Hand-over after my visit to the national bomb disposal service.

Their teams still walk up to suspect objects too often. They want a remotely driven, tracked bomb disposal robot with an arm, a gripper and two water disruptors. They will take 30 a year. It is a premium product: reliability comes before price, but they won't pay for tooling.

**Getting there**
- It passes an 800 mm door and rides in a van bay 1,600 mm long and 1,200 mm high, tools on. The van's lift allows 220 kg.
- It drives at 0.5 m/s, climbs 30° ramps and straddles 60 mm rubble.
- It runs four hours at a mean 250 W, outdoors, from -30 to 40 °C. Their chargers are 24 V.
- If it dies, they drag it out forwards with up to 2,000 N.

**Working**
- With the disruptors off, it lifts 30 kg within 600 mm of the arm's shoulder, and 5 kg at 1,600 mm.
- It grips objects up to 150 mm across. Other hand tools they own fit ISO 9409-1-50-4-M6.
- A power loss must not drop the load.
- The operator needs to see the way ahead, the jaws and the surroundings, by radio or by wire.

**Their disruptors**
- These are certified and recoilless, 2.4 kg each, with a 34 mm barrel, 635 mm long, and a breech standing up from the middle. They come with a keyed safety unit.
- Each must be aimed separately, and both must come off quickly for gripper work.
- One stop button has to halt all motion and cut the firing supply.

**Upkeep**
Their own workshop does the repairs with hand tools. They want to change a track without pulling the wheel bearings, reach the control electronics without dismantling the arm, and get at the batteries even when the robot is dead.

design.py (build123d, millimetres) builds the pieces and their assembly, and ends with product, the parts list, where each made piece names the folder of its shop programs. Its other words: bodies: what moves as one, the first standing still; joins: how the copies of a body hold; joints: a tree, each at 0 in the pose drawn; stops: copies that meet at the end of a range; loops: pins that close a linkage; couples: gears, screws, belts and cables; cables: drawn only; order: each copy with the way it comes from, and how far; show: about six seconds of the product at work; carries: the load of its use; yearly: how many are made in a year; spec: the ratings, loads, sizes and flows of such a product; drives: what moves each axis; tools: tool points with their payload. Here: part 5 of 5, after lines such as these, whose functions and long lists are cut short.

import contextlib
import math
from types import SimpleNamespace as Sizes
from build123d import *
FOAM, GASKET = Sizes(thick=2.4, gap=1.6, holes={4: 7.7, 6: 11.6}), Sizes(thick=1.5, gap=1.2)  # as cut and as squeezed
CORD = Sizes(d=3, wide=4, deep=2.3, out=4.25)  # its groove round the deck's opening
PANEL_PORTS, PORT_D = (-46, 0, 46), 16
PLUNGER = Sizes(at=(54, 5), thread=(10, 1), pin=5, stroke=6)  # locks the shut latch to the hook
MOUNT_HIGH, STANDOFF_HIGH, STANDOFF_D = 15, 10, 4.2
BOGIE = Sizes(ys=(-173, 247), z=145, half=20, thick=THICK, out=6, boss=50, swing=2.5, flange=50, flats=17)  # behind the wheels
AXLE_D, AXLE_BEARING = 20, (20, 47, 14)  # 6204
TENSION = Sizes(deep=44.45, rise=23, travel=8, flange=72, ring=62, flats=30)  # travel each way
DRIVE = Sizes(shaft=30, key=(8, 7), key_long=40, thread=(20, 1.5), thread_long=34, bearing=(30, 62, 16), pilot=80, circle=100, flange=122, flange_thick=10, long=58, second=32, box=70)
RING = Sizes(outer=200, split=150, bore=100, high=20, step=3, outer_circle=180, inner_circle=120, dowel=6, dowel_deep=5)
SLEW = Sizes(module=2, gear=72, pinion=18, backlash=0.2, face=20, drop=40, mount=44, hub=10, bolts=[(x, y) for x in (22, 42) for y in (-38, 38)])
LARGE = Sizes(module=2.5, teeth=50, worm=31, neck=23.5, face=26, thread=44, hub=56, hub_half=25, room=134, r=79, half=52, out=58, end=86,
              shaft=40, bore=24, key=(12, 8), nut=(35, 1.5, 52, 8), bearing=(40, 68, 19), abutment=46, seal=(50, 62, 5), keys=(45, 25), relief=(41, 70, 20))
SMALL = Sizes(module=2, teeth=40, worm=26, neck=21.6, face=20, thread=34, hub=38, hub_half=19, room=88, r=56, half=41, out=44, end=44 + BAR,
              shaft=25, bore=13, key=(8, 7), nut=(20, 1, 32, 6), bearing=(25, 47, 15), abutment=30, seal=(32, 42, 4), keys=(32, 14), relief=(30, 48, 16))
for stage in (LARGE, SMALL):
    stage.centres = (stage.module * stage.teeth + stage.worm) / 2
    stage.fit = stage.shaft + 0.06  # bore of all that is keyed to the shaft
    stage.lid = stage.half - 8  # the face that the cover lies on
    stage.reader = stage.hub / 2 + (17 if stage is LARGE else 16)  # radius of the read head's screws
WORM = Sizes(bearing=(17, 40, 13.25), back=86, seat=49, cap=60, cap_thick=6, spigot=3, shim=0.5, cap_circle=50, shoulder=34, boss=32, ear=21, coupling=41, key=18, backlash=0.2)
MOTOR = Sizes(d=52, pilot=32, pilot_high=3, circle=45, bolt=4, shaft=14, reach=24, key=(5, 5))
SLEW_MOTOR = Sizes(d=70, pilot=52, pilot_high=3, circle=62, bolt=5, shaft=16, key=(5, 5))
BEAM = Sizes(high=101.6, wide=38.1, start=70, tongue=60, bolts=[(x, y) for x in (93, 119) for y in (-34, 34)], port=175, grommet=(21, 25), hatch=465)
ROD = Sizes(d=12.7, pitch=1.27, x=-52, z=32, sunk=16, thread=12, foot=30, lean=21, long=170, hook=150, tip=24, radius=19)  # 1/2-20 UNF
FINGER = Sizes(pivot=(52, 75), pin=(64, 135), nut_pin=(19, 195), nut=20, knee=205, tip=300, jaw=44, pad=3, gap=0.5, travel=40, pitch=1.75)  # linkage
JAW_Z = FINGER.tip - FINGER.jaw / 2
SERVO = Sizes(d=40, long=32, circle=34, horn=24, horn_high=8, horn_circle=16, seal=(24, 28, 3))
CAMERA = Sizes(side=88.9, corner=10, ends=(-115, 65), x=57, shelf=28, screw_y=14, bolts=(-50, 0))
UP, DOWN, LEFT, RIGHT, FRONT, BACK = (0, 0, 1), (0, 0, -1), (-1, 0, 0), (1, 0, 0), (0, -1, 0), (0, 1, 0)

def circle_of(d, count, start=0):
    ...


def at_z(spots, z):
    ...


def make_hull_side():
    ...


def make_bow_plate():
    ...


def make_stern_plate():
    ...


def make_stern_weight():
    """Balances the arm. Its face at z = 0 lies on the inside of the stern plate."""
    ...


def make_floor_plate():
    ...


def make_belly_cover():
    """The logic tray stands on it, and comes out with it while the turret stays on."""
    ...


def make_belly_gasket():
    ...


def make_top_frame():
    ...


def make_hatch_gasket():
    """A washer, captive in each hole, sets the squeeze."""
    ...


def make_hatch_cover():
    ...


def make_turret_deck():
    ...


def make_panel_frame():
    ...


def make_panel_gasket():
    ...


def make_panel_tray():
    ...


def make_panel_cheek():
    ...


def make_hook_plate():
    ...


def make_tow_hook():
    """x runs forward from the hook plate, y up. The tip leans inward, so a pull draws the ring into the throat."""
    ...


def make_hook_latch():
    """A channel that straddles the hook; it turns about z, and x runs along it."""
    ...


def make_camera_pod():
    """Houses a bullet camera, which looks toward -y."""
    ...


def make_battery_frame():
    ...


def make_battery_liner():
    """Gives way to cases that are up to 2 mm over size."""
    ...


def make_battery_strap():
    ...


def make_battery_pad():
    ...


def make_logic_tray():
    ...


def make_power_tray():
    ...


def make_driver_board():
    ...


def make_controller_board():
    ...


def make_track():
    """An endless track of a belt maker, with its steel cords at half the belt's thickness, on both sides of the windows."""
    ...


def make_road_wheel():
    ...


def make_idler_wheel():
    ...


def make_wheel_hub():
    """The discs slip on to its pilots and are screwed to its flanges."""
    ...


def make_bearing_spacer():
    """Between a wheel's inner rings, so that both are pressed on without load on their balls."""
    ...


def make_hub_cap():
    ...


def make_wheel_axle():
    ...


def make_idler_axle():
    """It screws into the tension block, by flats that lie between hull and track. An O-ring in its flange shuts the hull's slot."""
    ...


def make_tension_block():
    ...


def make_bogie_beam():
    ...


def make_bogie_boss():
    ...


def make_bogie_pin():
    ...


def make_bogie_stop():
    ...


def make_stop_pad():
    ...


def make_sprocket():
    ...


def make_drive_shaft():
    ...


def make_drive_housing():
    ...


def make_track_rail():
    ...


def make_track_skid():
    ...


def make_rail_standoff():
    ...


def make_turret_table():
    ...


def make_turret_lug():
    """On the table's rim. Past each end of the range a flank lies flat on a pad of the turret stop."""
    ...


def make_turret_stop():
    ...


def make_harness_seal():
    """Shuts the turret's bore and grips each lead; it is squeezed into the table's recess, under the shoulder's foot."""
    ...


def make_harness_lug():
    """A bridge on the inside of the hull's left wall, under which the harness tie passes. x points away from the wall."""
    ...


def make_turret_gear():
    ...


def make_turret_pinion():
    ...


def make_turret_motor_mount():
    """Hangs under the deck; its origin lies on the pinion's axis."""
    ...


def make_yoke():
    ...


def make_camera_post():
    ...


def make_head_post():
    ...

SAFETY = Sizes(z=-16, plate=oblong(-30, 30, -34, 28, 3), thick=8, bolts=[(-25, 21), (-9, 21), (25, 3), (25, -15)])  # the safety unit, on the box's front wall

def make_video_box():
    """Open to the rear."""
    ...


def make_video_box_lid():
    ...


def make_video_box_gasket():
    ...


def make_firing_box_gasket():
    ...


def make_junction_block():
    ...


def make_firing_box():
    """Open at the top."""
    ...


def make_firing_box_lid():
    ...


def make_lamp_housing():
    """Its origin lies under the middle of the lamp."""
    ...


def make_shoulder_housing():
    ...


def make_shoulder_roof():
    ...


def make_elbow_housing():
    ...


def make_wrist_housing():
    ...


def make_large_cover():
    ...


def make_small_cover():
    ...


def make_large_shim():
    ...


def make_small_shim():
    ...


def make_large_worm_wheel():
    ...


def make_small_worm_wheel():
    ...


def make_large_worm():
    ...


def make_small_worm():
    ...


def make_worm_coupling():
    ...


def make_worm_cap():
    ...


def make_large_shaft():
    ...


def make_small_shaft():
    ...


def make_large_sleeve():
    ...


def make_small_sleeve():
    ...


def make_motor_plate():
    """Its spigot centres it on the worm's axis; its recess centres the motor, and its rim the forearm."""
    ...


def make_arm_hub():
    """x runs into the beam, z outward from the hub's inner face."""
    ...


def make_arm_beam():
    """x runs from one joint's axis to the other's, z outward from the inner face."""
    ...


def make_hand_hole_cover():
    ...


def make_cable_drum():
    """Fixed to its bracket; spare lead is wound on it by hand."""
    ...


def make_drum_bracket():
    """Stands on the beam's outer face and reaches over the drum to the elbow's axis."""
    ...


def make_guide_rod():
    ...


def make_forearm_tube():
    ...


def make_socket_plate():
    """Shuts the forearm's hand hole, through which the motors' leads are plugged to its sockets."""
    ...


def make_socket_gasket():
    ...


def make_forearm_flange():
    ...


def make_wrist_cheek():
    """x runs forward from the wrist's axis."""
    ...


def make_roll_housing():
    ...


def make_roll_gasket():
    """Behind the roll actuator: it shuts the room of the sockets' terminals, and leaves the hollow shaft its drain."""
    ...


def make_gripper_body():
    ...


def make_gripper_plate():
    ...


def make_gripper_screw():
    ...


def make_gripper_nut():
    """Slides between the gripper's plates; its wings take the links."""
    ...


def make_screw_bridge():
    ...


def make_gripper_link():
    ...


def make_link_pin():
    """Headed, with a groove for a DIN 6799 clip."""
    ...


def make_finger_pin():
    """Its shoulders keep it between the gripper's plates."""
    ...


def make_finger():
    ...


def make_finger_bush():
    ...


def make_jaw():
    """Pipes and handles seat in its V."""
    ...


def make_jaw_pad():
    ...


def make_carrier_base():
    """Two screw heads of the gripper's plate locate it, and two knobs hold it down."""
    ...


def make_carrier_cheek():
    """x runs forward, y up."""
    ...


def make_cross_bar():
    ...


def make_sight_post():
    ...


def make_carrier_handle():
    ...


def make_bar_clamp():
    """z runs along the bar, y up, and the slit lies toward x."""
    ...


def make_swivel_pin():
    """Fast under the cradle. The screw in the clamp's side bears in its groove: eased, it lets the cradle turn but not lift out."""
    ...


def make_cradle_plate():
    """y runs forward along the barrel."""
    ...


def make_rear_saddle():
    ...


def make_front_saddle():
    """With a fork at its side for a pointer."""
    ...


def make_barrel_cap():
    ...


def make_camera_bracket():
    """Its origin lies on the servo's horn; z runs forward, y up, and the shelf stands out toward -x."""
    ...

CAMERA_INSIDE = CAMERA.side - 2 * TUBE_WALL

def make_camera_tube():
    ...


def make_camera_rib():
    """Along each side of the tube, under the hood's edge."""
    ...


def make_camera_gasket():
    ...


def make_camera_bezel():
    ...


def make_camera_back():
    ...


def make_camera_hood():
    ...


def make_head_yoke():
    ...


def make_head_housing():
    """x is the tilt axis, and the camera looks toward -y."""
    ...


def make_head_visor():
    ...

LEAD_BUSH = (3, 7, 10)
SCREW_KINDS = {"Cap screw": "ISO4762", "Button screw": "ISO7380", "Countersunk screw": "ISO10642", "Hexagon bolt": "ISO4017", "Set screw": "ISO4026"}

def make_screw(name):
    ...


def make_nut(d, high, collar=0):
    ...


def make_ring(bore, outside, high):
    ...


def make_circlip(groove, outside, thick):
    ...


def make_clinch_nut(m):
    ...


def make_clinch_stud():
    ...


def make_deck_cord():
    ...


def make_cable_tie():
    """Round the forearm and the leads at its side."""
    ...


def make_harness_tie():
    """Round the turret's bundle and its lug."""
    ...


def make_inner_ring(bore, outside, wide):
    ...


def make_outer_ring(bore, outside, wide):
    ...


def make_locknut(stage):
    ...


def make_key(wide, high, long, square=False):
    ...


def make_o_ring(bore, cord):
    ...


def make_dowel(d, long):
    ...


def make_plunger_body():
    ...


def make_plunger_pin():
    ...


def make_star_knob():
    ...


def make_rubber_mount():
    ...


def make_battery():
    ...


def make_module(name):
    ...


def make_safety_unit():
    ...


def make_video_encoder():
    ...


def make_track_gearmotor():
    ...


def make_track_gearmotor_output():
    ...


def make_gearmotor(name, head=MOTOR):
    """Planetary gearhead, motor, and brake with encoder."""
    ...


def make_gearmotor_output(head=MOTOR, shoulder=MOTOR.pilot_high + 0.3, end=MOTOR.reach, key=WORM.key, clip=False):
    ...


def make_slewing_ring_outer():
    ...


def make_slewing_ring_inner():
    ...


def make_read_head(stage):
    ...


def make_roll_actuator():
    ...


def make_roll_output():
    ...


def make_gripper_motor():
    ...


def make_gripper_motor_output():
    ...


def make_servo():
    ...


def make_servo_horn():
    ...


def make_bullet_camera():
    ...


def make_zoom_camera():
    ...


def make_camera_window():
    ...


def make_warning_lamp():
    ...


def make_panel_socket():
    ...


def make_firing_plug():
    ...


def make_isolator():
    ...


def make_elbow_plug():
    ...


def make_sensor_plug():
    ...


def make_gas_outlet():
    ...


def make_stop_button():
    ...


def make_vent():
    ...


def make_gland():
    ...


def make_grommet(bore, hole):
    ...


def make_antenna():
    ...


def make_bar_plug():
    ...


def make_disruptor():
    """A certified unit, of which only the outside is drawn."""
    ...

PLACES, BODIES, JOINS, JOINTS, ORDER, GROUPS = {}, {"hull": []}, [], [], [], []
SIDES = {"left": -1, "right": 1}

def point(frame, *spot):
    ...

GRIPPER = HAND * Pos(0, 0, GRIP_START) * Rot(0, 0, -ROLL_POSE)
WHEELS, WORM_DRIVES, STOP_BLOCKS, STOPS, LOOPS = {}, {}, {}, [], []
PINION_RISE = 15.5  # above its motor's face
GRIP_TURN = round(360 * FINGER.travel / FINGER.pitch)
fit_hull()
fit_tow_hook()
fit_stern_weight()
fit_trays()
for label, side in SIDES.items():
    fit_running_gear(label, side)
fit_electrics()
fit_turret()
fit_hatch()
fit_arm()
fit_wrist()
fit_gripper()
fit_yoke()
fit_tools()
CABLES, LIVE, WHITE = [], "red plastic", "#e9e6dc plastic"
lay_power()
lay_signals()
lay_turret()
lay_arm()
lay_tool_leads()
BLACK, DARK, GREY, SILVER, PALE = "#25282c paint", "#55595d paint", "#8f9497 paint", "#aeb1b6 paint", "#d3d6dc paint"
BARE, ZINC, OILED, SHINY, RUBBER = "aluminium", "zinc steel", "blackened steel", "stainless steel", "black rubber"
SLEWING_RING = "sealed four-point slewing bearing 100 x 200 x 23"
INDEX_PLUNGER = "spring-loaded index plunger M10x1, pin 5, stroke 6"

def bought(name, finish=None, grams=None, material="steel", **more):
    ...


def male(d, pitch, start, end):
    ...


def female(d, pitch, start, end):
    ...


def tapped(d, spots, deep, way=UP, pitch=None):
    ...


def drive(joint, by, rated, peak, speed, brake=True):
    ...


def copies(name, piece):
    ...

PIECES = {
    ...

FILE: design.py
    "Slewing ring outer": bought(SLEWING_RING, ZINC, 1900, threads=tapped(8, at_z(circle_of(RING.outer_circle, 12, 15), 0), RING.high, DOWN)),
    "Slewing ring inner": bought(SLEWING_RING, ZINC, 1350),
    "Wheel bearing outer ring": bought("ball bearing 6204-2RS C3, 20 x 47 x 14", "steel", 66),
    "Wheel bearing inner ring": bought("ball bearing 6204-2RS C3, 20 x 47 x 14", "steel", 44),
    "Drive bearing outer ring": bought("ball bearing 6206-2RS C3, 30 x 62 x 16", "steel", 120),
    "Drive bearing inner ring": bought("ball bearing 6206-2RS C3, 30 x 62 x 16", "steel", 80),
    "Large bearing outer ring": bought("tapered roller bearing 32008, 40 x 68 x 19", "steel", 162),
    "Large bearing inner ring": bought("tapered roller bearing 32008, 40 x 68 x 19", "steel", 108),
    "Small bearing outer ring": bought("tapered roller bearing 32005, 25 x 47 x 15", "steel", 69),
    "Small bearing inner ring": bought("tapered roller bearing 32005, 25 x 47 x 15", "steel", 46),
    "Worm bearing outer ring": bought("tapered roller bearing 30203, 17 x 40 x 13.25", "steel", 48),
    "Worm bearing inner ring": bought("tapered roller bearing 30203, 17 x 40 x 13.25", "steel", 32),
    "Thrust bearing": bought("needle thrust bearing AXK 1226 with its two washers", "steel", 9),
    "Bogie bush": bought("sintered bronze bush 20 x 24 x 50", "bronze", 48, "bronze"),
    "Screw bush": bought("sintered bronze bush 8 x 10 x 12", "bronze", 3, "bronze"),
    "Drive seal": bought("double-lip shaft seal 36 x 62 x 7, NBR", RUBBER, 24, "rubber NBR"),
    "Large seal": bought("lip shaft seal 50 x 62 x 5, low-temperature NBR", RUBBER, 18, "rubber NBR"),
    "Small seal": bought("lip shaft seal 32 x 42 x 4, low-temperature NBR", RUBBER, 8, "rubber NBR"),
    "Pan seal": bought("lip sealing ring 24 x 28 x 3, low-temperature NBR", RUBBER, 1, "rubber NBR"),
    "Large encoder ring": bought("magnet ring for an absolute encoder, bore 56", "steel", 90),
    "Large encoder head": bought("absolute encoder read head for a 56 ring, 18 bit, SSI, 3.3 V", "green plastic", 20, "FR4"),
    "Large wheel key": bought("parallel key DIN 6885 B 12 x 8 x 45", "steel", 34),
    "Large end key": bought("parallel key DIN 6885 B 12 x 8 x 25", "steel", 19),
    "Large locknut": bought("slotted locknut, self-locking, KM7 M35x1.5", ZINC, 70, threads=[female(*LARGE.nut[:2], 0, LARGE.nut[3])]),
    "Small encoder ring": bought("magnet ring for an absolute encoder, bore 38", "steel", 55),
    "Small encoder head": bought("absolute encoder read head for a 38 ring, 18 bit, SSI, 3.3 V", "green plastic", 15, "FR4"),
    "Small wheel key": bought("parallel key DIN 6885 B 8 x 7 x 32", "steel", 14),
    "Small end key": bought("parallel key DIN 6885 B 8 x 7 x 14", "steel", 6),
    "Small locknut": bought("slotted locknut, self-locking, KM4 M20x1", ZINC, 22, threads=[female(*SMALL.nut[:2], 0, SMALL.nut[3])]),
    "Drive key": bought("parallel key DIN 6885 A 8 x 7 x 40", "steel", 17),
    "Worm key": bought("parallel key DIN 6885 B 5 x 5 x 18", "steel", 3.5),
    "Circlip 30": bought("circlip DIN 471 30 x 1.5", OILED, 4, "spring steel", flexible=True),
    "Circlip 20": bought("circlip DIN 471 20 x 1.2", OILED, 1.3, "spring steel", flexible=True),
    "Circlip 16": bought("circlip DIN 471 16 x 1", OILED, 1, "spring steel", flexible=True),
    "Rubber mount": bought("rubber mount 18 x 15, M5 inside at both ends", RUBBER, 10, "rubber NR", threads=[female(5, 0.8, 0, 6), female(5, 0.8, MOUNT_HIGH, MOUNT_HIGH - 6)]),
    "Grommet": bought("split grommet 21 x 25, EPDM", RUBBER, 3, "rubber EPDM"),
    "Cable tie": bought("cable tie 7.6 x 300, weatherproof", "black plastic", 4, "PA6", flexible=True),
    "Harness tie": bought("cable tie 7.6 x 200, weatherproof", "black plastic", 2, "PA6", flexible=True),
    "Deck cord": bought("round sealing cord 3, EPDM, joined to a ring", RUBBER, 10, "rubber EPDM"),
    "Axle O-ring": bought("ORING 62x3"),
    "Dowel": bought("ISO2338 6x12"),
    "Clinch nut M4": bought("CLINCH M4"),
    "Clinch nut M6": bought("CLINCH M6"),
    "Clinch stud": bought("STUD M5x8"),
    "Washer M6": bought("ISO7089 M6"),
    "Spacer M4": bought("spacer washer 4.3 x 8 x 1.6", SHINY, 0.5, "stainless steel"),
    "Wide washer M16": bought("wide washer 17 x 50 x 3 (ISO 7093)", ZINC, 41),
    "Worm shim": bought("shim ring 34 x 40, picked for the preload", "steel", 1.4),
    "Link clip": bought("DIN6799 6"),
    "Bar plug": bought("ribbed end plug for 50.8 tube", RUBBER, 12, "TPE"),
    "Star knob": bought("star knob 32 with stainless stud M6x16", "black plastic", 14, "stainless steel", threads=[male(6, 1, 0, -16)]),
    "Index plunger": bought(INDEX_PLUNGER, SHINY, 8, "stainless steel", threads=[male(*PLUNGER.thread, 0, -4.5)]),
    "Index plunger pin": bought(INDEX_PLUNGER, "black plastic", 7, "stainless steel"),
    "Battery": bought("sealed lead-acid battery 12 V 55 Ah with central degassing port", "dark grey plastic", 16500, "ABS"),
    "Track driver": bought("DC motor driver 24 V 60 A with CAN, encoder input and brake output", BARE, 330, "aluminium"),
    "Contactor": bought("contactor 24 V 100 A, coil 12 V 4 W with suppressor", "black plastic", 350, "PA6"),
    "Main fuse": bought("fuse 80 A in its holder", "black plastic", 70, "PA6"),
    "Fuse box": bought("covered holder with nine blade fuses: 2 x 20 A, 2 x 15 A, 1 x 10 A, 4 x 5 A", "black plastic", 90, "PA6"),
    "Return bar": bought("covered busbar 100 A, 12 ways", "black plastic", 80, "PA6"),
    "Converter": bought("DC-DC converter 24 V to 12 V, 60 W, fused", BARE, 160, "aluminium"),
    "Command radio": bought("data and video radio 12 V 8 W with Ethernet, serial port and two aerial sockets", BARE, 120, "aluminium"),
    "Tether modem": bought("two-wire Ethernet tether modem 12 V 3 W with serial port and three-port switch, one port powered", BARE, 110, "aluminium"),
    "Video encoder": bought("four-channel Ethernet video encoder 12 V 3 W", BARE, 110, "aluminium", threads=tapped(4, [(-20, 0, 0), (20, 0, 0)], 9, DOWN)),
    "Safety unit": bought("keyed safety unit of the disruptors' supplier, 12 V", BARE, 120, "aluminium", threads=tapped(4, [(x, 0, z) for x, z in SAFETY.bolts], SAFETY.thick, FRONT)),
    "Bullet camera": bought("sealed colour bullet camera 20 x 30, 12 V 1 W", BLACK, 25, "aluminium"),
    "Zoom camera": bought("colour zoom block camera 12 V 4 W", PALE, 300, "aluminium", threads=tapped(5, [(0, -CAMERA_INSIDE / 2, z) for z in CAMERA.bolts], 11, FRONT)),
    "Camera window": bought("coated glass pane 81 x 81 x 3", "#dfe6ec glass", 48, "glass"),
    "Warning lamp": bought("red LED dome lamp 62, 12 V 2 W, M16 stem", "#a81c28 plastic", 70, "PC", threads=[male(PORT_D, 1.5, 0, -17)]),
    "Panel socket": bought("sealed round socket, M16 stem", BARE, 30, "aluminium", threads=[male(PORT_D, 1.5, 0, -16)]),
    "Firing plug": bought("sealed round socket with its keyed plug, M16 stem", BARE, 55, "aluminium", threads=[male(PORT_D, 1.5, 0, -16)]),
    "Elbow plug": bought("sealed round socket with its keyed elbow plug, M16 stem", BARE, 60, "aluminium", threads=[male(PORT_D, 1.5, 0, -8)]),
    "Sensor plug": bought("sealed M8 socket with its keyed elbow plug, M8 stem", "black plastic", 12, "brass", threads=[male(8, 1.25, 0, -8)]),
    "Isolator": bought("battery isolator switch with key, 24 V 100 A, M16 stem", "black plastic", 70, "PA6", threads=[male(PORT_D, 1.5, 0, 15)]),
    "Stop button": bought("emergency stop button 22 mm, two break contacts", "red plastic", 55, "PA6", threads=[male(22, 1, 0, -20)]),
    "Stop button nut": bought("ring nut M22x1", "black plastic", 3, "PA6", threads=[female(22, 1, 0, 6)]),
    "Vent": bought("membrane vent plug M12x1.5", "black plastic", 3, "PA6", threads=[male(12, 1.5, 0, -8)]),
    "Gas outlet": bought("battery vent outlet M12x1.5 with hose barb and flame arrester", "black plastic", 4, "PP", threads=[male(12, 1.5, 0, -8)]),
    "Antenna": bought("whip antenna 165 with M8 bulkhead foot", "black plastic", 25, "TPU", threads=[male(8, 1.25, 0, -9)]),
    "Disruptor": bought("recoilless water disruptor, certified unit", SILVER, 2400, "stainless steel"),
    "Cable gland": bought("GLAND M12"),
    "Panel nut": bought("ISO4035 M16x1.5"),
    "Sprocket nut": bought("ISO10511 M20x1.5"),
    "Tension nut": bought("ISO4032 M10"),
    "Rod nut": bought("hexagon nut 1/2-20 UNF", SHINY, 17, "stainless steel", threads=[female(ROD.d, ROD.pitch, 0, 11.1)]),
    "Antenna nut": bought("ISO4035 M8"),
    "Jam nut": bought("ISO4035 M8"),
    "Gland nut": bought("ISO4035 M12x1.5"),
    "Lock nut M16": bought("ISO7040 M16"),
    "Lock nut M8": bought("ISO7040 M8"),
    "Washer M20": bought("ISO7089 M20"),
    "Washer M10": bought("ISO7089 M10"),
    "Wave washer": bought("DIN137 M8"),
    "Spring washer M4": bought("DIN137 M4"),
    "Lead bush": bought("cable sleeve 3 x 7 x 10, EPDM", RUBBER, 0.4, "rubber EPDM"),
    "Standoff": bought("STANDOFF M3x10"),
    **{name: bought(name.split(",")[0].replace(kind, standard)) for name in PLACES for kind, standard in SCREW_KINDS.items() if name.startswith(kind)},
}

if __name__ == "__main__":
    assembly = Compound(children=[
        *copies("Floor plate", make_floor_plate()),  # Floor plate
        *copies("Battery frame", make_battery_frame()),  # Battery frame
        *copies("Hull side", make_hull_side()),  # Hull side
        *copies("Bow plate", make_bow_plate()),  # Bow plate
        *copies("Stern plate", make_stern_plate()),  # Stern plate
        *copies("Top frame", make_top_frame()),  # Top frame
        *copies("Stern weight", make_stern_weight()),  # Stern weight
        *copies("Belly cover", make_belly_cover()),  # Belly cover
        *copies("Belly gasket", make_belly_gasket()),  # Belly gasket
        *copies("Hatch gasket", make_hatch_gasket()),  # Hatch gasket
        *copies("Hatch cover", make_hatch_cover()),  # Hatch cover
        *copies("Turret deck", make_turret_deck()),  # Turret deck
        *copies("Panel frame", make_panel_frame()),  # Panel frame
        *copies("Panel gasket", make_panel_gasket()),  # Panel gasket
        *copies("Panel tray", make_panel_tray()),  # Panel tray
        *copies("Panel cheek", make_panel_cheek()),  # Panel cheek
        *copies("Hook plate", make_hook_plate()),  # Hook plate
        *copies("Tow hook", make_tow_hook()),  # Tow hook
        *copies("Hook latch", make_hook_latch()),  # Hook latch
        *copies("Camera pod", make_camera_pod()),  # Camera pod
        *copies("Battery pad", make_battery_pad()),  # Battery pad
        *copies("Battery liner", make_battery_liner()),  # Battery liner
        *copies("Battery strap", make_battery_strap()),  # Battery strap
        *copies("Logic tray", make_logic_tray()),  # Logic tray
        *copies("Power tray", make_power_tray()),  # Power tray
        *copies("Joint driver board", make_driver_board()),  # Joint driver board
        *copies("Controller board", make_controller_board()),  # Controller board
        *copies("Track", make_track()),  # Track
        *copies("Road wheel", make_road_wheel()),  # Road wheel
        *copies("Idler wheel", make_idler_wheel()),  # Idler wheel
        *copies("Wheel hub", make_wheel_hub()),  # Wheel hub
        *copies("Bearing spacer", make_bearing_spacer()),  # Bearing spacer
        *copies("Hub cap", make_hub_cap()),  # Hub cap
        *copies("Wheel axle", make_wheel_axle()),  # Wheel axle
        *copies("Idler axle", make_idler_axle()),  # Idler axle
        *copies("Tension block", make_tension_block()),  # Tension block
        *copies("Bogie beam", make_bogie_beam()),  # Bogie beam
        *copies("Bogie boss", make_bogie_boss()),  # Bogie boss
        *copies("Bogie pin", make_bogie_pin()),  # Bogie pin
        *copies("Bogie stop", make_bogie_stop()),  # Bogie stop
        *copies("Stop pad", make_stop_pad()),  # Stop pad
        *copies("Sprocket", make_sprocket()),  # Sprocket
        *copies("Drive shaft", make_drive_shaft()),  # Drive shaft
        *copies("Drive housing", make_drive_housing()),  # Drive housing
        *copies("Track rail", make_track_rail()),  # Track rail
        *copies("Track skid", make_track_skid()),  # Track skid
        *copies("Rail standoff", make_rail_standoff()),  # Rail standoff
        *copies("Turret table", make_turret_table()),  # Turret table
        *copies("Turret lug", make_turret_lug()),  # Turret lug
        *copies("Turret stop", make_turret_stop()),  # Turret stop
        *copies("Harness seal", make_harness_seal()),  # Harness seal
        *copies("Harness lug", make_harness_lug()),  # Harness lug
        *copies("Turret gear", make_turret_gear()),  # Turret gear
        *copies("Turret pinion", make_turret_pinion()),  # Turret pinion
        *copies("Turret motor mount", make_turret_motor_mount()),  # Turret motor mount
        *copies("Yoke", make_yoke()),  # Yoke
        *copies("Camera post", make_camera_post()),  # Camera post
        *copies("Head post", make_head_post()),  # Head post
        *copies("Video box", make_video_box()),  # Video box
        *copies("Video box lid", make_video_box_lid()),  # Video box lid
        *copies("Video box gasket", make_video_box_gasket()),  # Video box gasket
        *copies("Firing box gasket", make_firing_box_gasket()),  # Firing box gasket
        *copies("Junction block", make_junction_block()),  # Junction block
        *copies("Firing box", make_firing_box()),  # Firing box
        *copies("Firing box lid", make_firing_box_lid()),  # Firing box lid
        *copies("Lamp housing", make_lamp_housing()),  # Lamp housing
        *copies("Shoulder housing", make_shoulder_housing()),  # Shoulder housing
        *copies("Shoulder roof", make_shoulder_roof()),  # Shoulder roof
        *copies("Elbow housing", make_elbow_housing()),  # Elbow housing
        *copies("Wrist housing", make_wrist_housing()),  # Wrist housing
        *copies("Large cover", make_large_cover()),  # Large cover
        *copies("Small cover", make_small_cover()),  # Small cover
        *copies("Large shim", make_large_shim()),  # Large shim
        *copies("Small shim", make_small_shim()),  # Small shim
        *copies("Large worm wheel", make_large_worm_wheel()),  # Large worm wheel
        *copies("Small worm wheel", make_small_worm_wheel()),  # Small worm wheel
        *copies("Large worm", make_large_worm()),  # Large worm
        *copies("Small worm", make_small_worm()),  # Small worm
        *copies("Worm coupling", make_worm_coupling()),  # Worm coupling
        *copies("Worm cap", make_worm_cap()),  # Worm cap
        *copies("Large shaft", make_large_shaft()),  # Large shaft
        *copies("Small shaft", make_small_shaft()),  # Small shaft
        *copies("Large sleeve", make_large_sleeve()),  # Large sleeve
        *copies("Small sleeve", make_small_sleeve()),  # Small sleeve
        *copies("Motor plate", make_motor_plate()),  # Motor plate
        *copies("Shoulder hub", make_arm_hub()),  # Shoulder hub
        *copies("Elbow hub", make_arm_hub()),  # Elbow hub
        *copies("Arm beam", make_arm_beam()),  # Arm beam
        *copies("Hand hole cover", make_hand_hole_cover()),  # Hand hole cover
        *copies("Cable drum", make_cable_drum()),  # Cable drum
        *copies("Drum bracket", make_drum_bracket()),  # Drum bracket
        *copies("Guide rod", make_guide_rod()),  # Guide rod
        *copies("Forearm tube", make_forearm_tube()),  # Forearm tube
        *copies("Forearm flange", make_forearm_flange()),  # Forearm flange
        *copies("Socket plate", make_socket_plate()),  # Socket plate
        *copies("Socket gasket", make_socket_gasket()),  # Socket gasket
        *copies("Wrist cheek", make_wrist_cheek()),  # Wrist cheek
        *copies("Roll housing", make_roll_housing()),  # Roll housing
        *copies("Roll gasket", make_roll_gasket()),  # Roll gasket
        *copies("Gripper body", make_gripper_body()),  # Gripper body
        *copies("Gripper plate", make_gripper_plate()),  # Gripper plate
        *copies("Gripper screw", make_gripper_screw()),  # Gripper screw
        *copies("Gripper nut", make_gripper_nut()),  # Gripper nut
        *copies("Screw bridge", make_screw_bridge()),  # Screw bridge
        *copies("Gripper link", make_gripper_link()),  # Gripper link
        *copies("Link pin", make_link_pin()),  # Link pin
        *copies("Finger pin", make_finger_pin()),  # Finger pin
        *copies("Finger", make_finger()),  # Finger
        *copies("Finger bush", make_finger_bush()),  # Finger bush
        *copies("Jaw", make_jaw()),  # Jaw
        *copies("Jaw pad", make_jaw_pad()),  # Jaw pad
        *copies("Carrier base", make_carrier_base()),  # Carrier base
        *copies("Carrier cheek", make_carrier_cheek()),  # Carrier cheek
        *copies("Cross bar", make_cross_bar()),  # Cross bar
        *copies("Sight post", make_sight_post()),  # Sight post
        *copies("Carrier handle", make_carrier_handle()),  # Carrier handle
        *copies("Bar clamp", make_bar_clamp()),  # Bar clamp
        *copies("Swivel pin", make_swivel_pin()),  # Swivel pin
        *copies("Cradle plate", make_cradle_plate()),  # Cradle plate
        *copies("Rear saddle", make_rear_saddle()),  # Rear saddle
        *copies("Front saddle", make_front_saddle()),  # Front saddle
        *copies("Barrel cap", make_barrel_cap()),  # Barrel cap
        *copies("Camera bracket", make_camera_bracket()),  # Camera bracket
        *copies("Camera tube", make_camera_tube()),  # Camera tube
        *copies("Camera rib", make_camera_rib()),  # Camera rib
        *copies("Camera gasket", make_camera_gasket()),  # Camera gasket
        *copies("Camera bezel", make_camera_bezel()),  # Camera bezel
        *copies("Camera back", make_camera_back()),  # Camera back
        *copies("Camera hood", make_camera_hood()),  # Camera hood
        *copies("Head yoke", make_head_yoke()),  # Head yoke
        *copies("Head housing", make_head_housing()),  # Head housing
        *copies("Head visor", make_head_visor()),  # Head visor
        *copies("Track gearmotor", make_track_gearmotor()),  # Track gearmotor
        *copies("Track gearmotor output", make_track_gearmotor_output()),  # Track gearmotor output
        *copies("Turret gearmotor", make_gearmotor("turret", SLEW_MOTOR)),  # Turret gearmotor
        *copies("Turret gearmotor output", make_gearmotor_output(SLEW_MOTOR, PINION_RISE - SLEW.hub, PINION_RISE + SLEW.face + 2, 28, True)),  # Turret gearmotor output
        *copies("Shoulder gearmotor", make_gearmotor("shoulder")),  # Shoulder gearmotor
        *copies("Shoulder gearmotor output", make_gearmotor_output()),  # Shoulder gearmotor output
        *copies("Elbow gearmotor", make_gearmotor("elbow")),  # Elbow gearmotor
        *copies("Elbow gearmotor output", make_gearmotor_output()),  # Elbow gearmotor output
        *copies("Wrist gearmotor", make_gearmotor("wrist")),  # Wrist gearmotor
        *copies("Wrist gearmotor output", make_gearmotor_output()),  # Wrist gearmotor output
        *copies("Roll actuator", make_roll_actuator()),  # Roll actuator
        *copies("Roll actuator output", make_roll_output()),  # Roll actuator output
        *copies("Gripper gearmotor", make_gripper_motor()),  # Gripper gearmotor
        *copies("Gripper gearmotor output", make_gripper_motor_output()),  # Gripper gearmotor output
        *copies("Camera servo", make_servo()),  # Camera servo
        *copies("Camera servo horn", make_servo_horn()),  # Camera servo horn
        *copies("Slewing ring outer", make_slewing_ring_outer()),  # Slewing ring outer
        *copies("Slewing ring inner", make_slewing_ring_inner()),  # Slewing ring inner
        *copies("Wheel bearing outer ring", make_outer_ring(*AXLE_BEARING)),  # Wheel bearing outer ring
        *copies("Wheel bearing inner ring", make_inner_ring(*AXLE_BEARING)),  # Wheel bearing inner ring
        *copies("Drive bearing outer ring", make_outer_ring(*DRIVE.bearing)),  # Drive bearing outer ring
        *copies("Drive bearing inner ring", make_inner_ring(*DRIVE.bearing)),  # Drive bearing inner ring
        *copies("Large bearing outer ring", make_outer_ring(*LARGE.bearing)),  # Large bearing outer ring
        *copies("Large bearing inner ring", make_inner_ring(*LARGE.bearing)),  # Large bearing inner ring
        *copies("Small bearing outer ring", make_outer_ring(*SMALL.bearing)),  # Small bearing outer ring
        *copies("Small bearing inner ring", make_inner_ring(*SMALL.bearing)),  # Small bearing inner ring
        *copies("Worm bearing outer ring", make_outer_ring(*WORM.bearing)),  # Worm bearing outer ring
        *copies("Worm bearing inner ring", make_inner_ring(*WORM.bearing)),  # Worm bearing inner ring
        *copies("Thrust bearing", make_ring(12.1, 26, 3.95)),  # Thrust bearing
        *copies("Bogie bush", make_ring(AXLE_D, 24.04, BOGIE.boss)),  # Bogie bush
        *copies("Screw bush", make_ring(8, 10.03, 12)),  # Screw bush
        *copies("Drive seal", make_ring(36, 62, 7)),  # Drive seal
        *copies("Large seal", make_ring(*LARGE.seal)),  # Large seal
        *copies("Small seal", make_ring(*SMALL.seal)),  # Small seal
        *copies("Pan seal", make_ring(*SERVO.seal)),  # Pan seal
        *copies("Large encoder ring", make_ring(LARGE.hub + 0.1, LARGE.hub + 20, LARGE.hub_half - LARGE.face / 2 - 3.5)),  # Large encoder ring
        *copies("Large encoder head", make_read_head(LARGE)),  # Large encoder head
        *copies("Large wheel key", make_key(*LARGE.key, LARGE.keys[0], True)),  # Large wheel key
        *copies("Large end key", make_key(*LARGE.key, LARGE.keys[1], True)),  # Large end key
        *copies("Large locknut", make_locknut(LARGE)),  # Large locknut
        *copies("Small encoder ring", make_ring(SMALL.hub + 0.1, SMALL.hub + 20, SMALL.hub_half - SMALL.face / 2 - 3.5)),  # Small encoder ring
        *copies("Small encoder head", make_read_head(SMALL)),  # Small encoder head
        *copies("Small wheel key", make_key(*SMALL.key, SMALL.keys[0], True)),  # Small wheel key
        *copies("Small end key", make_key(*SMALL.key, SMALL.keys[1], True)),  # Small end key
        *copies("Small locknut", make_locknut(SMALL)),  # Small locknut
        *copies("Drive key", make_key(*DRIVE.key, DRIVE.key_long)),  # Drive key
        *copies("Worm key", make_key(*MOTOR.key, WORM.key, True)),  # Worm key
        *copies("Circlip 30", make_circlip(28.6, 37, 1.5)),  # Circlip 30
        *copies("Circlip 20", make_circlip(19, 23.6, 1.2)),  # Circlip 20
        *copies("Circlip 16", make_circlip(15.2, 21, 1)),  # Circlip 16
        *copies("Rubber mount", make_rubber_mount()),  # Rubber mount
        *copies("Grommet", make_grommet(*BEAM.grommet)),  # Grommet
        *copies("Cable tie", make_cable_tie()),  # Cable tie
        *copies("Harness tie", make_harness_tie()),  # Harness tie
        *copies("Deck cord", make_deck_cord()),  # Deck cord
        *copies("Axle O-ring", make_o_ring(TENSION.ring, CORD.d)),  # Axle O-ring
        *copies("Dowel", make_dowel(RING.dowel, 12)),  # Dowel
        *copies("Clinch nut M4", make_clinch_nut(4)),  # Clinch nut M4
        *copies("Clinch nut M6", make_clinch_nut(6)),  # Clinch nut M6
        *copies("Clinch stud", make_clinch_stud()),  # Clinch stud
        *copies("Washer M6", make_ring(6.4, 12, FOAM.gap)),  # Washer M6
        *copies("Spacer M4", make_ring(4.3, 8, FOAM.gap)),  # Spacer M4
        *copies("Wide washer M16", make_ring(17, 50, 3)),  # Wide washer M16
        *copies("Worm shim", make_ring(WORM.shoulder, 39.9, WORM.shim)),  # Worm shim
        *copies("Link clip", make_circlip(6, 12, 0.7)),  # Link clip
        *copies("Bar plug", make_bar_plug()),  # Bar plug
        *copies("Star knob", make_star_knob()),  # Star knob
        *copies("Index plunger", make_plunger_body()),  # Index plunger
        *copies("Index plunger pin", make_plunger_pin()),  # Index plunger pin
        *copies("Battery", make_battery()),  # Battery
        *copies("Track driver", make_module("Track driver")),  # Track driver
        *copies("Contactor", make_module("Contactor")),  # Contactor
        *copies("Main fuse", make_module("Main fuse")),  # Main fuse
        *copies("Fuse box", make_module("Fuse box")),  # Fuse box
        *copies("Return bar", make_module("Return bar")),  # Return bar
        *copies("Converter", make_module("Converter")),  # Converter
        *copies("Command radio", make_module("Command radio")),  # Command radio
        *copies("Tether modem", make_module("Tether modem")),  # Tether modem
        *copies("Video encoder", make_video_encoder()),  # Video encoder
        *copies("Safety unit", make_safety_unit()),  # Safety unit
        *copies("Bullet camera", make_bullet_camera()),  # Bullet camera
        *copies("Zoom camera", make_zoom_camera()),  # Zoom camera
        *copies("Camera window", make_camera_window()),  # Camera window
        *copies("Warning lamp", make_warning_lamp()),  # Warning lamp
        *copies("Panel socket", make_panel_socket()),  # Panel socket
        *copies("Firing plug", make_firing_plug()),  # Firing plug
        *copies("Elbow plug", make_elbow_plug()),  # Elbow plug
        *copies("Sensor plug", make_sensor_plug()),  # Sensor plug
        *copies("Isolator", make_isolator()),  # Isolator
        *copies("Stop button", make_stop_button()),  # Stop button
        *copies("Stop button nut", make_ring(22, 30, 6)),  # Stop button nut
        *copies("Vent", make_vent()),  # Vent
        *copies("Gas outlet", make_gas_outlet()),  # Gas outlet
        *copies("Antenna", make_antenna()),  # Antenna
        *copies("Disruptor", make_disruptor()),  # Disruptor
        *copies("Cable gland", make_gland()),  # Cable gland
        *copies("Panel nut", make_nut(16, 8)),  # Panel nut
        *copies("Sprocket nut", make_nut(20, 18, 6)),  # Sprocket nut
        *copies("Tension nut", make_nut(10, 8.4)),  # Tension nut
        *copies("Rod nut", make_nut(ROD.d, 11.1)),  # Rod nut
        *copies("Antenna nut", make_nut(8, 4)),  # Antenna nut
        *copies("Jam nut", make_nut(8, 4)),  # Jam nut
        *copies("Gland nut", make_nut(12, 6)),  # Gland nut

        *copies("Lock nut M16", make_nut(16, 14.8, 4.8)),  # Lock nut M16
        *copies("Lock nut M8", make_nut(8, 6.8, 2.4)),  # Lock nut M8
        *copies("Washer M20", make_ring(21, 37, 3)),  # Washer M20
        *copies("Washer M10", make_ring(10.5, 20, 2)),  # Washer M10
        *copies("Wave washer", make_ring(8.4, 16, 0.5)),  # Wave washer
        *copies("Spring washer M4", make_ring(4.3, 8, 0.5)),  # Spring washer M4
        *copies("Lead bush", make_ring(*LEAD_BUSH)),  # Lead bush
        *copies("Standoff", make_ring(3, STANDOFF_D, STANDOFF_HIGH)),  # Standoff
        *copies("Button screw M3x6, thread lock", make_screw("Button screw M3x6, thread lock")),  # Button screw M3x6, thread lock
        *copies("Button screw M3x8, thread lock", make_screw("Button screw M3x8, thread lock")),  # Button screw M3x8, thread lock
        *copies("Button screw M4x8, thread lock", make_screw("Button screw M4x8, thread lock")),  # Button screw M4x8, thread lock
        *copies("Button screw M4x10, thread lock", make_screw("Button screw M4x10, thread lock")),  # Button screw M4x10, thread lock
        *copies("Button screw M4x12, thread lock", make_screw("Button screw M4x12, thread lock")),  # Button screw M4x12, thread lock
        *copies("Button screw M4x14, thread lock", make_screw("Button screw M4x14, thread lock")),  # Button screw M4x14, thread lock
        *copies("Button screw M5x8, thread lock", make_screw("Button screw M5x8, thread lock")),  # Button screw M5x8, thread lock
        *copies("Button screw M5x16, thread lock", make_screw("Button screw M5x16, thread lock")),  # Button screw M5x16, thread lock
        *copies("Button screw M5x20, thread lock", make_screw("Button screw M5x20, thread lock")),  # Button screw M5x20, thread lock
        *copies("Button screw M6x12, thread lock", make_screw("Button screw M6x12, thread lock")),  # Button screw M6x12, thread lock
        *copies("Button screw M6x14, thread lock", make_screw("Button screw M6x14, thread lock")),  # Button screw M6x14, thread lock
        *copies("Button screw M6x18, thread lock", make_screw("Button screw M6x18, thread lock")),  # Button screw M6x18, thread lock
        *copies("Button screw M8x20, thread lock", make_screw("Button screw M8x20, thread lock")),  # Button screw M8x20, thread lock
        *copies("Button screw M8x25, thread lock", make_screw("Button screw M8x25, thread lock")),  # Button screw M8x25, thread lock
        *copies("Button screw M8x45, thread lock", make_screw("Button screw M8x45, thread lock")),  # Button screw M8x45, thread lock
        *copies("Cap screw M3x10, thread lock", make_screw("Cap screw M3x10, thread lock")),  # Cap screw M3x10, thread lock
        *copies("Cap screw M3x14, thread lock", make_screw("Cap screw M3x14, thread lock")),  # Cap screw M3x14, thread lock
        *copies("Cap screw M3x30, thread lock", make_screw("Cap screw M3x30, thread lock")),  # Cap screw M3x30, thread lock
        *copies("Cap screw M3x35, thread lock", make_screw("Cap screw M3x35, thread lock")),  # Cap screw M3x35, thread lock
        *copies("Cap screw M4x22", make_screw("Cap screw M4x22")),  # Cap screw M4x22
        *copies("Cap screw M5x16, thread lock", make_screw("Cap screw M5x16, thread lock")),  # Cap screw M5x16, thread lock
        *copies("Cap screw M5x20, thread lock", make_screw("Cap screw M5x20, thread lock")),  # Cap screw M5x20, thread lock
        *copies("Cap screw M5x25, thread lock", make_screw("Cap screw M5x25, thread lock")),  # Cap screw M5x25, thread lock
        *copies("Cap screw M5x30, thread lock", make_screw("Cap screw M5x30, thread lock")),  # Cap screw M5x30, thread lock
        *copies("Cap screw M6x20, thread lock", make_screw("Cap screw M6x20, thread lock")),  # Cap screw M6x20, thread lock
        *copies("Cap screw M6x30", make_screw("Cap screw M6x30")),  # Cap screw M6x30
        *copies("Cap screw M6x45, thread lock", make_screw("Cap screw M6x45, thread lock")),  # Cap screw M6x45, thread lock
        *copies("Cap screw M6x55, thread lock", make_screw("Cap screw M6x55, thread lock")),  # Cap screw M6x55, thread lock
        *copies("Cap screw M8x20", make_screw("Cap screw M8x20")),  # Cap screw M8x20
        *copies("Cap screw M8x22, thread lock", make_screw("Cap screw M8x22, thread lock")),  # Cap screw M8x22, thread lock
        *copies("Cap screw M8x25, thread lock", make_screw("Cap screw M8x25, thread lock")),  # Cap screw M8x25, thread lock
        *copies("Cap screw M8x30", make_screw("Cap screw M8x30")),  # Cap screw M8x30
        *copies("Cap screw M8x30, thread lock", make_screw("Cap screw M8x30, thread lock")),  # Cap screw M8x30, thread lock
        *copies("Cap screw M8x35, thread lock", make_screw("Cap screw M8x35, thread lock")),  # Cap screw M8x35, thread lock
        *copies("Cap screw M8x70, thread lock", make_screw("Cap screw M8x70, thread lock")),  # Cap screw M8x70, thread lock
        *copies("Countersunk screw M3x14, thread lock", make_screw("Countersunk screw M3x14, thread lock")),  # Countersunk screw M3x14, thread lock
        *copies("Countersunk screw M4x14, thread lock", make_screw("Countersunk screw M4x14, thread lock")),  # Countersunk screw M4x14, thread lock
        *copies("Countersunk screw M4x16, thread lock", make_screw("Countersunk screw M4x16, thread lock")),  # Countersunk screw M4x16, thread lock
        *copies("Countersunk screw M5x16, thread lock", make_screw("Countersunk screw M5x16, thread lock")),  # Countersunk screw M5x16, thread lock
        *copies("Countersunk screw M5x20, thread lock", make_screw("Countersunk screw M5x20, thread lock")),  # Countersunk screw M5x20, thread lock
        *copies("Countersunk screw M6x22, thread lock", make_screw("Countersunk screw M6x22, thread lock")),  # Countersunk screw M6x22, thread lock
        *copies("Countersunk screw M6x25, thread lock", make_screw("Countersunk screw M6x25, thread lock")),  # Countersunk screw M6x25, thread lock
        *copies("Countersunk screw M10x30, thread lock", make_screw("Countersunk screw M10x30, thread lock")),  # Countersunk screw M10x30, thread lock
        *copies("Hexagon bolt M8x45", make_screw("Hexagon bolt M8x45")),  # Hexagon bolt M8x45
        *copies("Hexagon bolt M10x150", make_screw("Hexagon bolt M10x150")),  # Hexagon bolt M10x150
        *copies("Set screw M5x8, thread lock", make_screw("Set screw M5x8, thread lock")),  # Set screw M5x8, thread lock
    ])

product = {
    "name": "Tracked bomb disposal robot with arm, gripper and two disruptors",
    "yearly": 30,
    "pieces": PIECES,
    "bodies": BODIES,
    "joins": JOINS,
    "joints": JOINTS,
    "stops": STOPS,
    "loops": LOOPS,
    "couples": [
        # Each track runs round with its wheels, but is listed with the hull
        *[{"follows": body, "drive": f"{label} sprocket", "between": [wheel.disc, f"Sprocket-{k}"], "belt": f"Track-{k}"}
          for k, label in enumerate(SIDES, 1) for body, wheel in WHEELS.items() if body.startswith(label)],
        {"follows": "turret pinion", "drive": "turret", "ratio": -SLEW.gear / SLEW.pinion, "between": ["Turret pinion-1", "Turret gear-1"]},
        *[{"follows": f"{name} worm", "drive": name, "ratio": ratio, "between": WORM_DRIVES[name].mesh}
          for name, ratio in (("shoulder", LARGE.teeth), ("elbow", -LARGE.teeth), ("wrist", -SMALL.teeth))],
        {"follows": "gripper nut", "drive": "grip", "ratio": -FINGER.pitch / 360, "between": ["Gripper nut-1", "Gripper screw-1"]},
    ],
    "drives": [
        *[drive(f"{label} sprocket", [f"Track gearmotor-{k}", f"Track gearmotor output-{k}"], 75, 150, 262) for k, label in enumerate(SIDES, 1)],
        drive("turret", ["Turret gearmotor-1", "Turret gearmotor output-1"], 150, 200, 15),  # its clutch slips at the peak, so the arm of a dead robot can be pushed clear of the hatch
        drive("shoulder", WORM_DRIVES["shoulder"].motor, 620, 1000, 8),
        drive("elbow", WORM_DRIVES["elbow"].motor, 500, 820, 9.7),
        drive("wrist", WORM_DRIVES["wrist"].motor, 220, 380, 13.6),
        drive("wrist roll", ["Roll actuator-1", "Roll actuator output-1"], 25, 50, 40),
        drive("grip", ["Gripper gearmotor-1", "Gripper gearmotor output-1"], 5, 6, 400, False),  # its driver's current limit sets the peak
        *[drive(name, [f"Camera servo-{k}", f"Camera servo horn-{k}"], 3, 5, 30, False) for k, name in enumerate(("camera tilt", "head pan", "head tilt"), 1)],
    ],
    # 30 kg up to 600 mm from the shoulder, with the tool carrier off. Further out the load falls, to stay within 75 % of what tips the robot over its front wheels:
    # 17 kg at 900 mm, 8 kg at 1500 mm and 6 kg at full reach. With the disruptors on, the controller keeps the empty jaws within 1200 mm over the bow; to the sides
    # the arm may stretch fully. If the tilt sensor finds the hull nodding by over 1 degree, it lets the arm move only inward. One figure stands for this load chart
    "tools": [{"on": "Jaw-1", "at": point(GRIPPER, 0, 0, JAW_Z), "payload_kg": 30}],
    "carries": [{"on": ["Jaw-1", "Jaw-2"], "newtons": 300}],
    # 24 V battery rail, 80 A: two 12 V 55 Ah batteries in series, main fuse, isolator, contactor; 16 mm2. Every return ends on the return bar.
    # The right panel's outer socket charges the batteries through a 15 A fuse and the main fuse.
    # 24 V drive rail, 80 A: from the contactor to both track drivers (10 mm2), and by a fuse each to the six joint driver boards (2.5 mm2):
    # shoulder and elbow 20 A, wrist 15 A, turret 10 A, roll and grip 5 A. Each board has a 1 A fuse for its brake's cores.
    # 12 V logic rail, 5 A: converter 2, for the controller board with its tilt sensor, and through it radio, tether modem and lamp.
    # 12 V run rail, 3 A: from the logic rail through a fuse and the stop button, for the contactor's coil, the safety unit and the three camera servos.
    # 12 V video rail, 5 A: converter 1, through the tether modem's powered port, for the video encoder and the cameras. Both converters are fed ahead of the contactor, by 5 A fuses.
    # Track motors (40 A peak), their brakes and encoders: a track driver each, by the 9 mm cables beside the batteries.
    # Turret (7 A peak) and shoulder (19 A) motors, brakes and encoders: joint drivers 3 and 6, by a hybrid cable each.
    # Elbow (19 A) and wrist (13 A): joint drivers 1 and 2, by a hybrid cable each to the forearm's socket plate, where their absolute encoders are plugged in too.
    # Roll (4 A) and grip (3 A): joint drivers 4 and 5, by one hybrid cable (4 x 0.5 and 12 x 0.14 mm2) to the hand; grip and the gripper's camera pass the roll actuator's slip ring.
    # All drivers, the camera servos and the safety unit: one CAN bus, terminated on the controller board and in the left track driver.
    # The head's tilt servo hangs on the pan servo, by cores in the head camera's lead. Cores that branch off within a harness are left out
    # Cameras: each has a lead to the video encoder, whose Ethernet goes to the switch in the tether modem, and from there to both tether and radio.
    # Stop button: its break contacts cut the run rail, which the controller reads too; the drive rail drops, all brakes close, and servos and safety unit are dead.
    # The controller's JST plugs, one kind to a pin-out: stop button XH 2, contactor VH 2, lamp PH 2, radio and tether PH 4, servos and safety unit XH 4, CAN and service XH 3
    "cables": CABLES,
    "order": GROUPS + ORDER,
    "show": [
        {"move": {"left sprocket": 360, "right sprocket": 360, "head pan": 60}, "seconds": 1.5},
        {"move": {"shoulder": 110, "elbow": 60, "wrist": 30, "turret": -25, "camera tilt": -25}, "seconds": 2},
        {"move": {"wrist roll": 90, "grip": GRIP_TURN, "head pan": 0, "head tilt": -20}, "seconds": 1},
        {"move": {"wrist roll": 0, "grip": 0}, "seconds": 1},
        {"move": {"shoulder": 0, "elbow": 0, "wrist": 0, "turret": 0, "camera tilt": 0, "head tilt": 0}, "seconds": 2},
    ],
    "spec": {"grams": 209000, "size": [700, None, None], "volts": 24, "watts": 250, "run_hours": 4, "use": "outdoor", "celsius": [-30, 40],
             "loads": [{"on": "Tow hook-1", "newtons": 2000, "way": list(FRONT)}]},
}
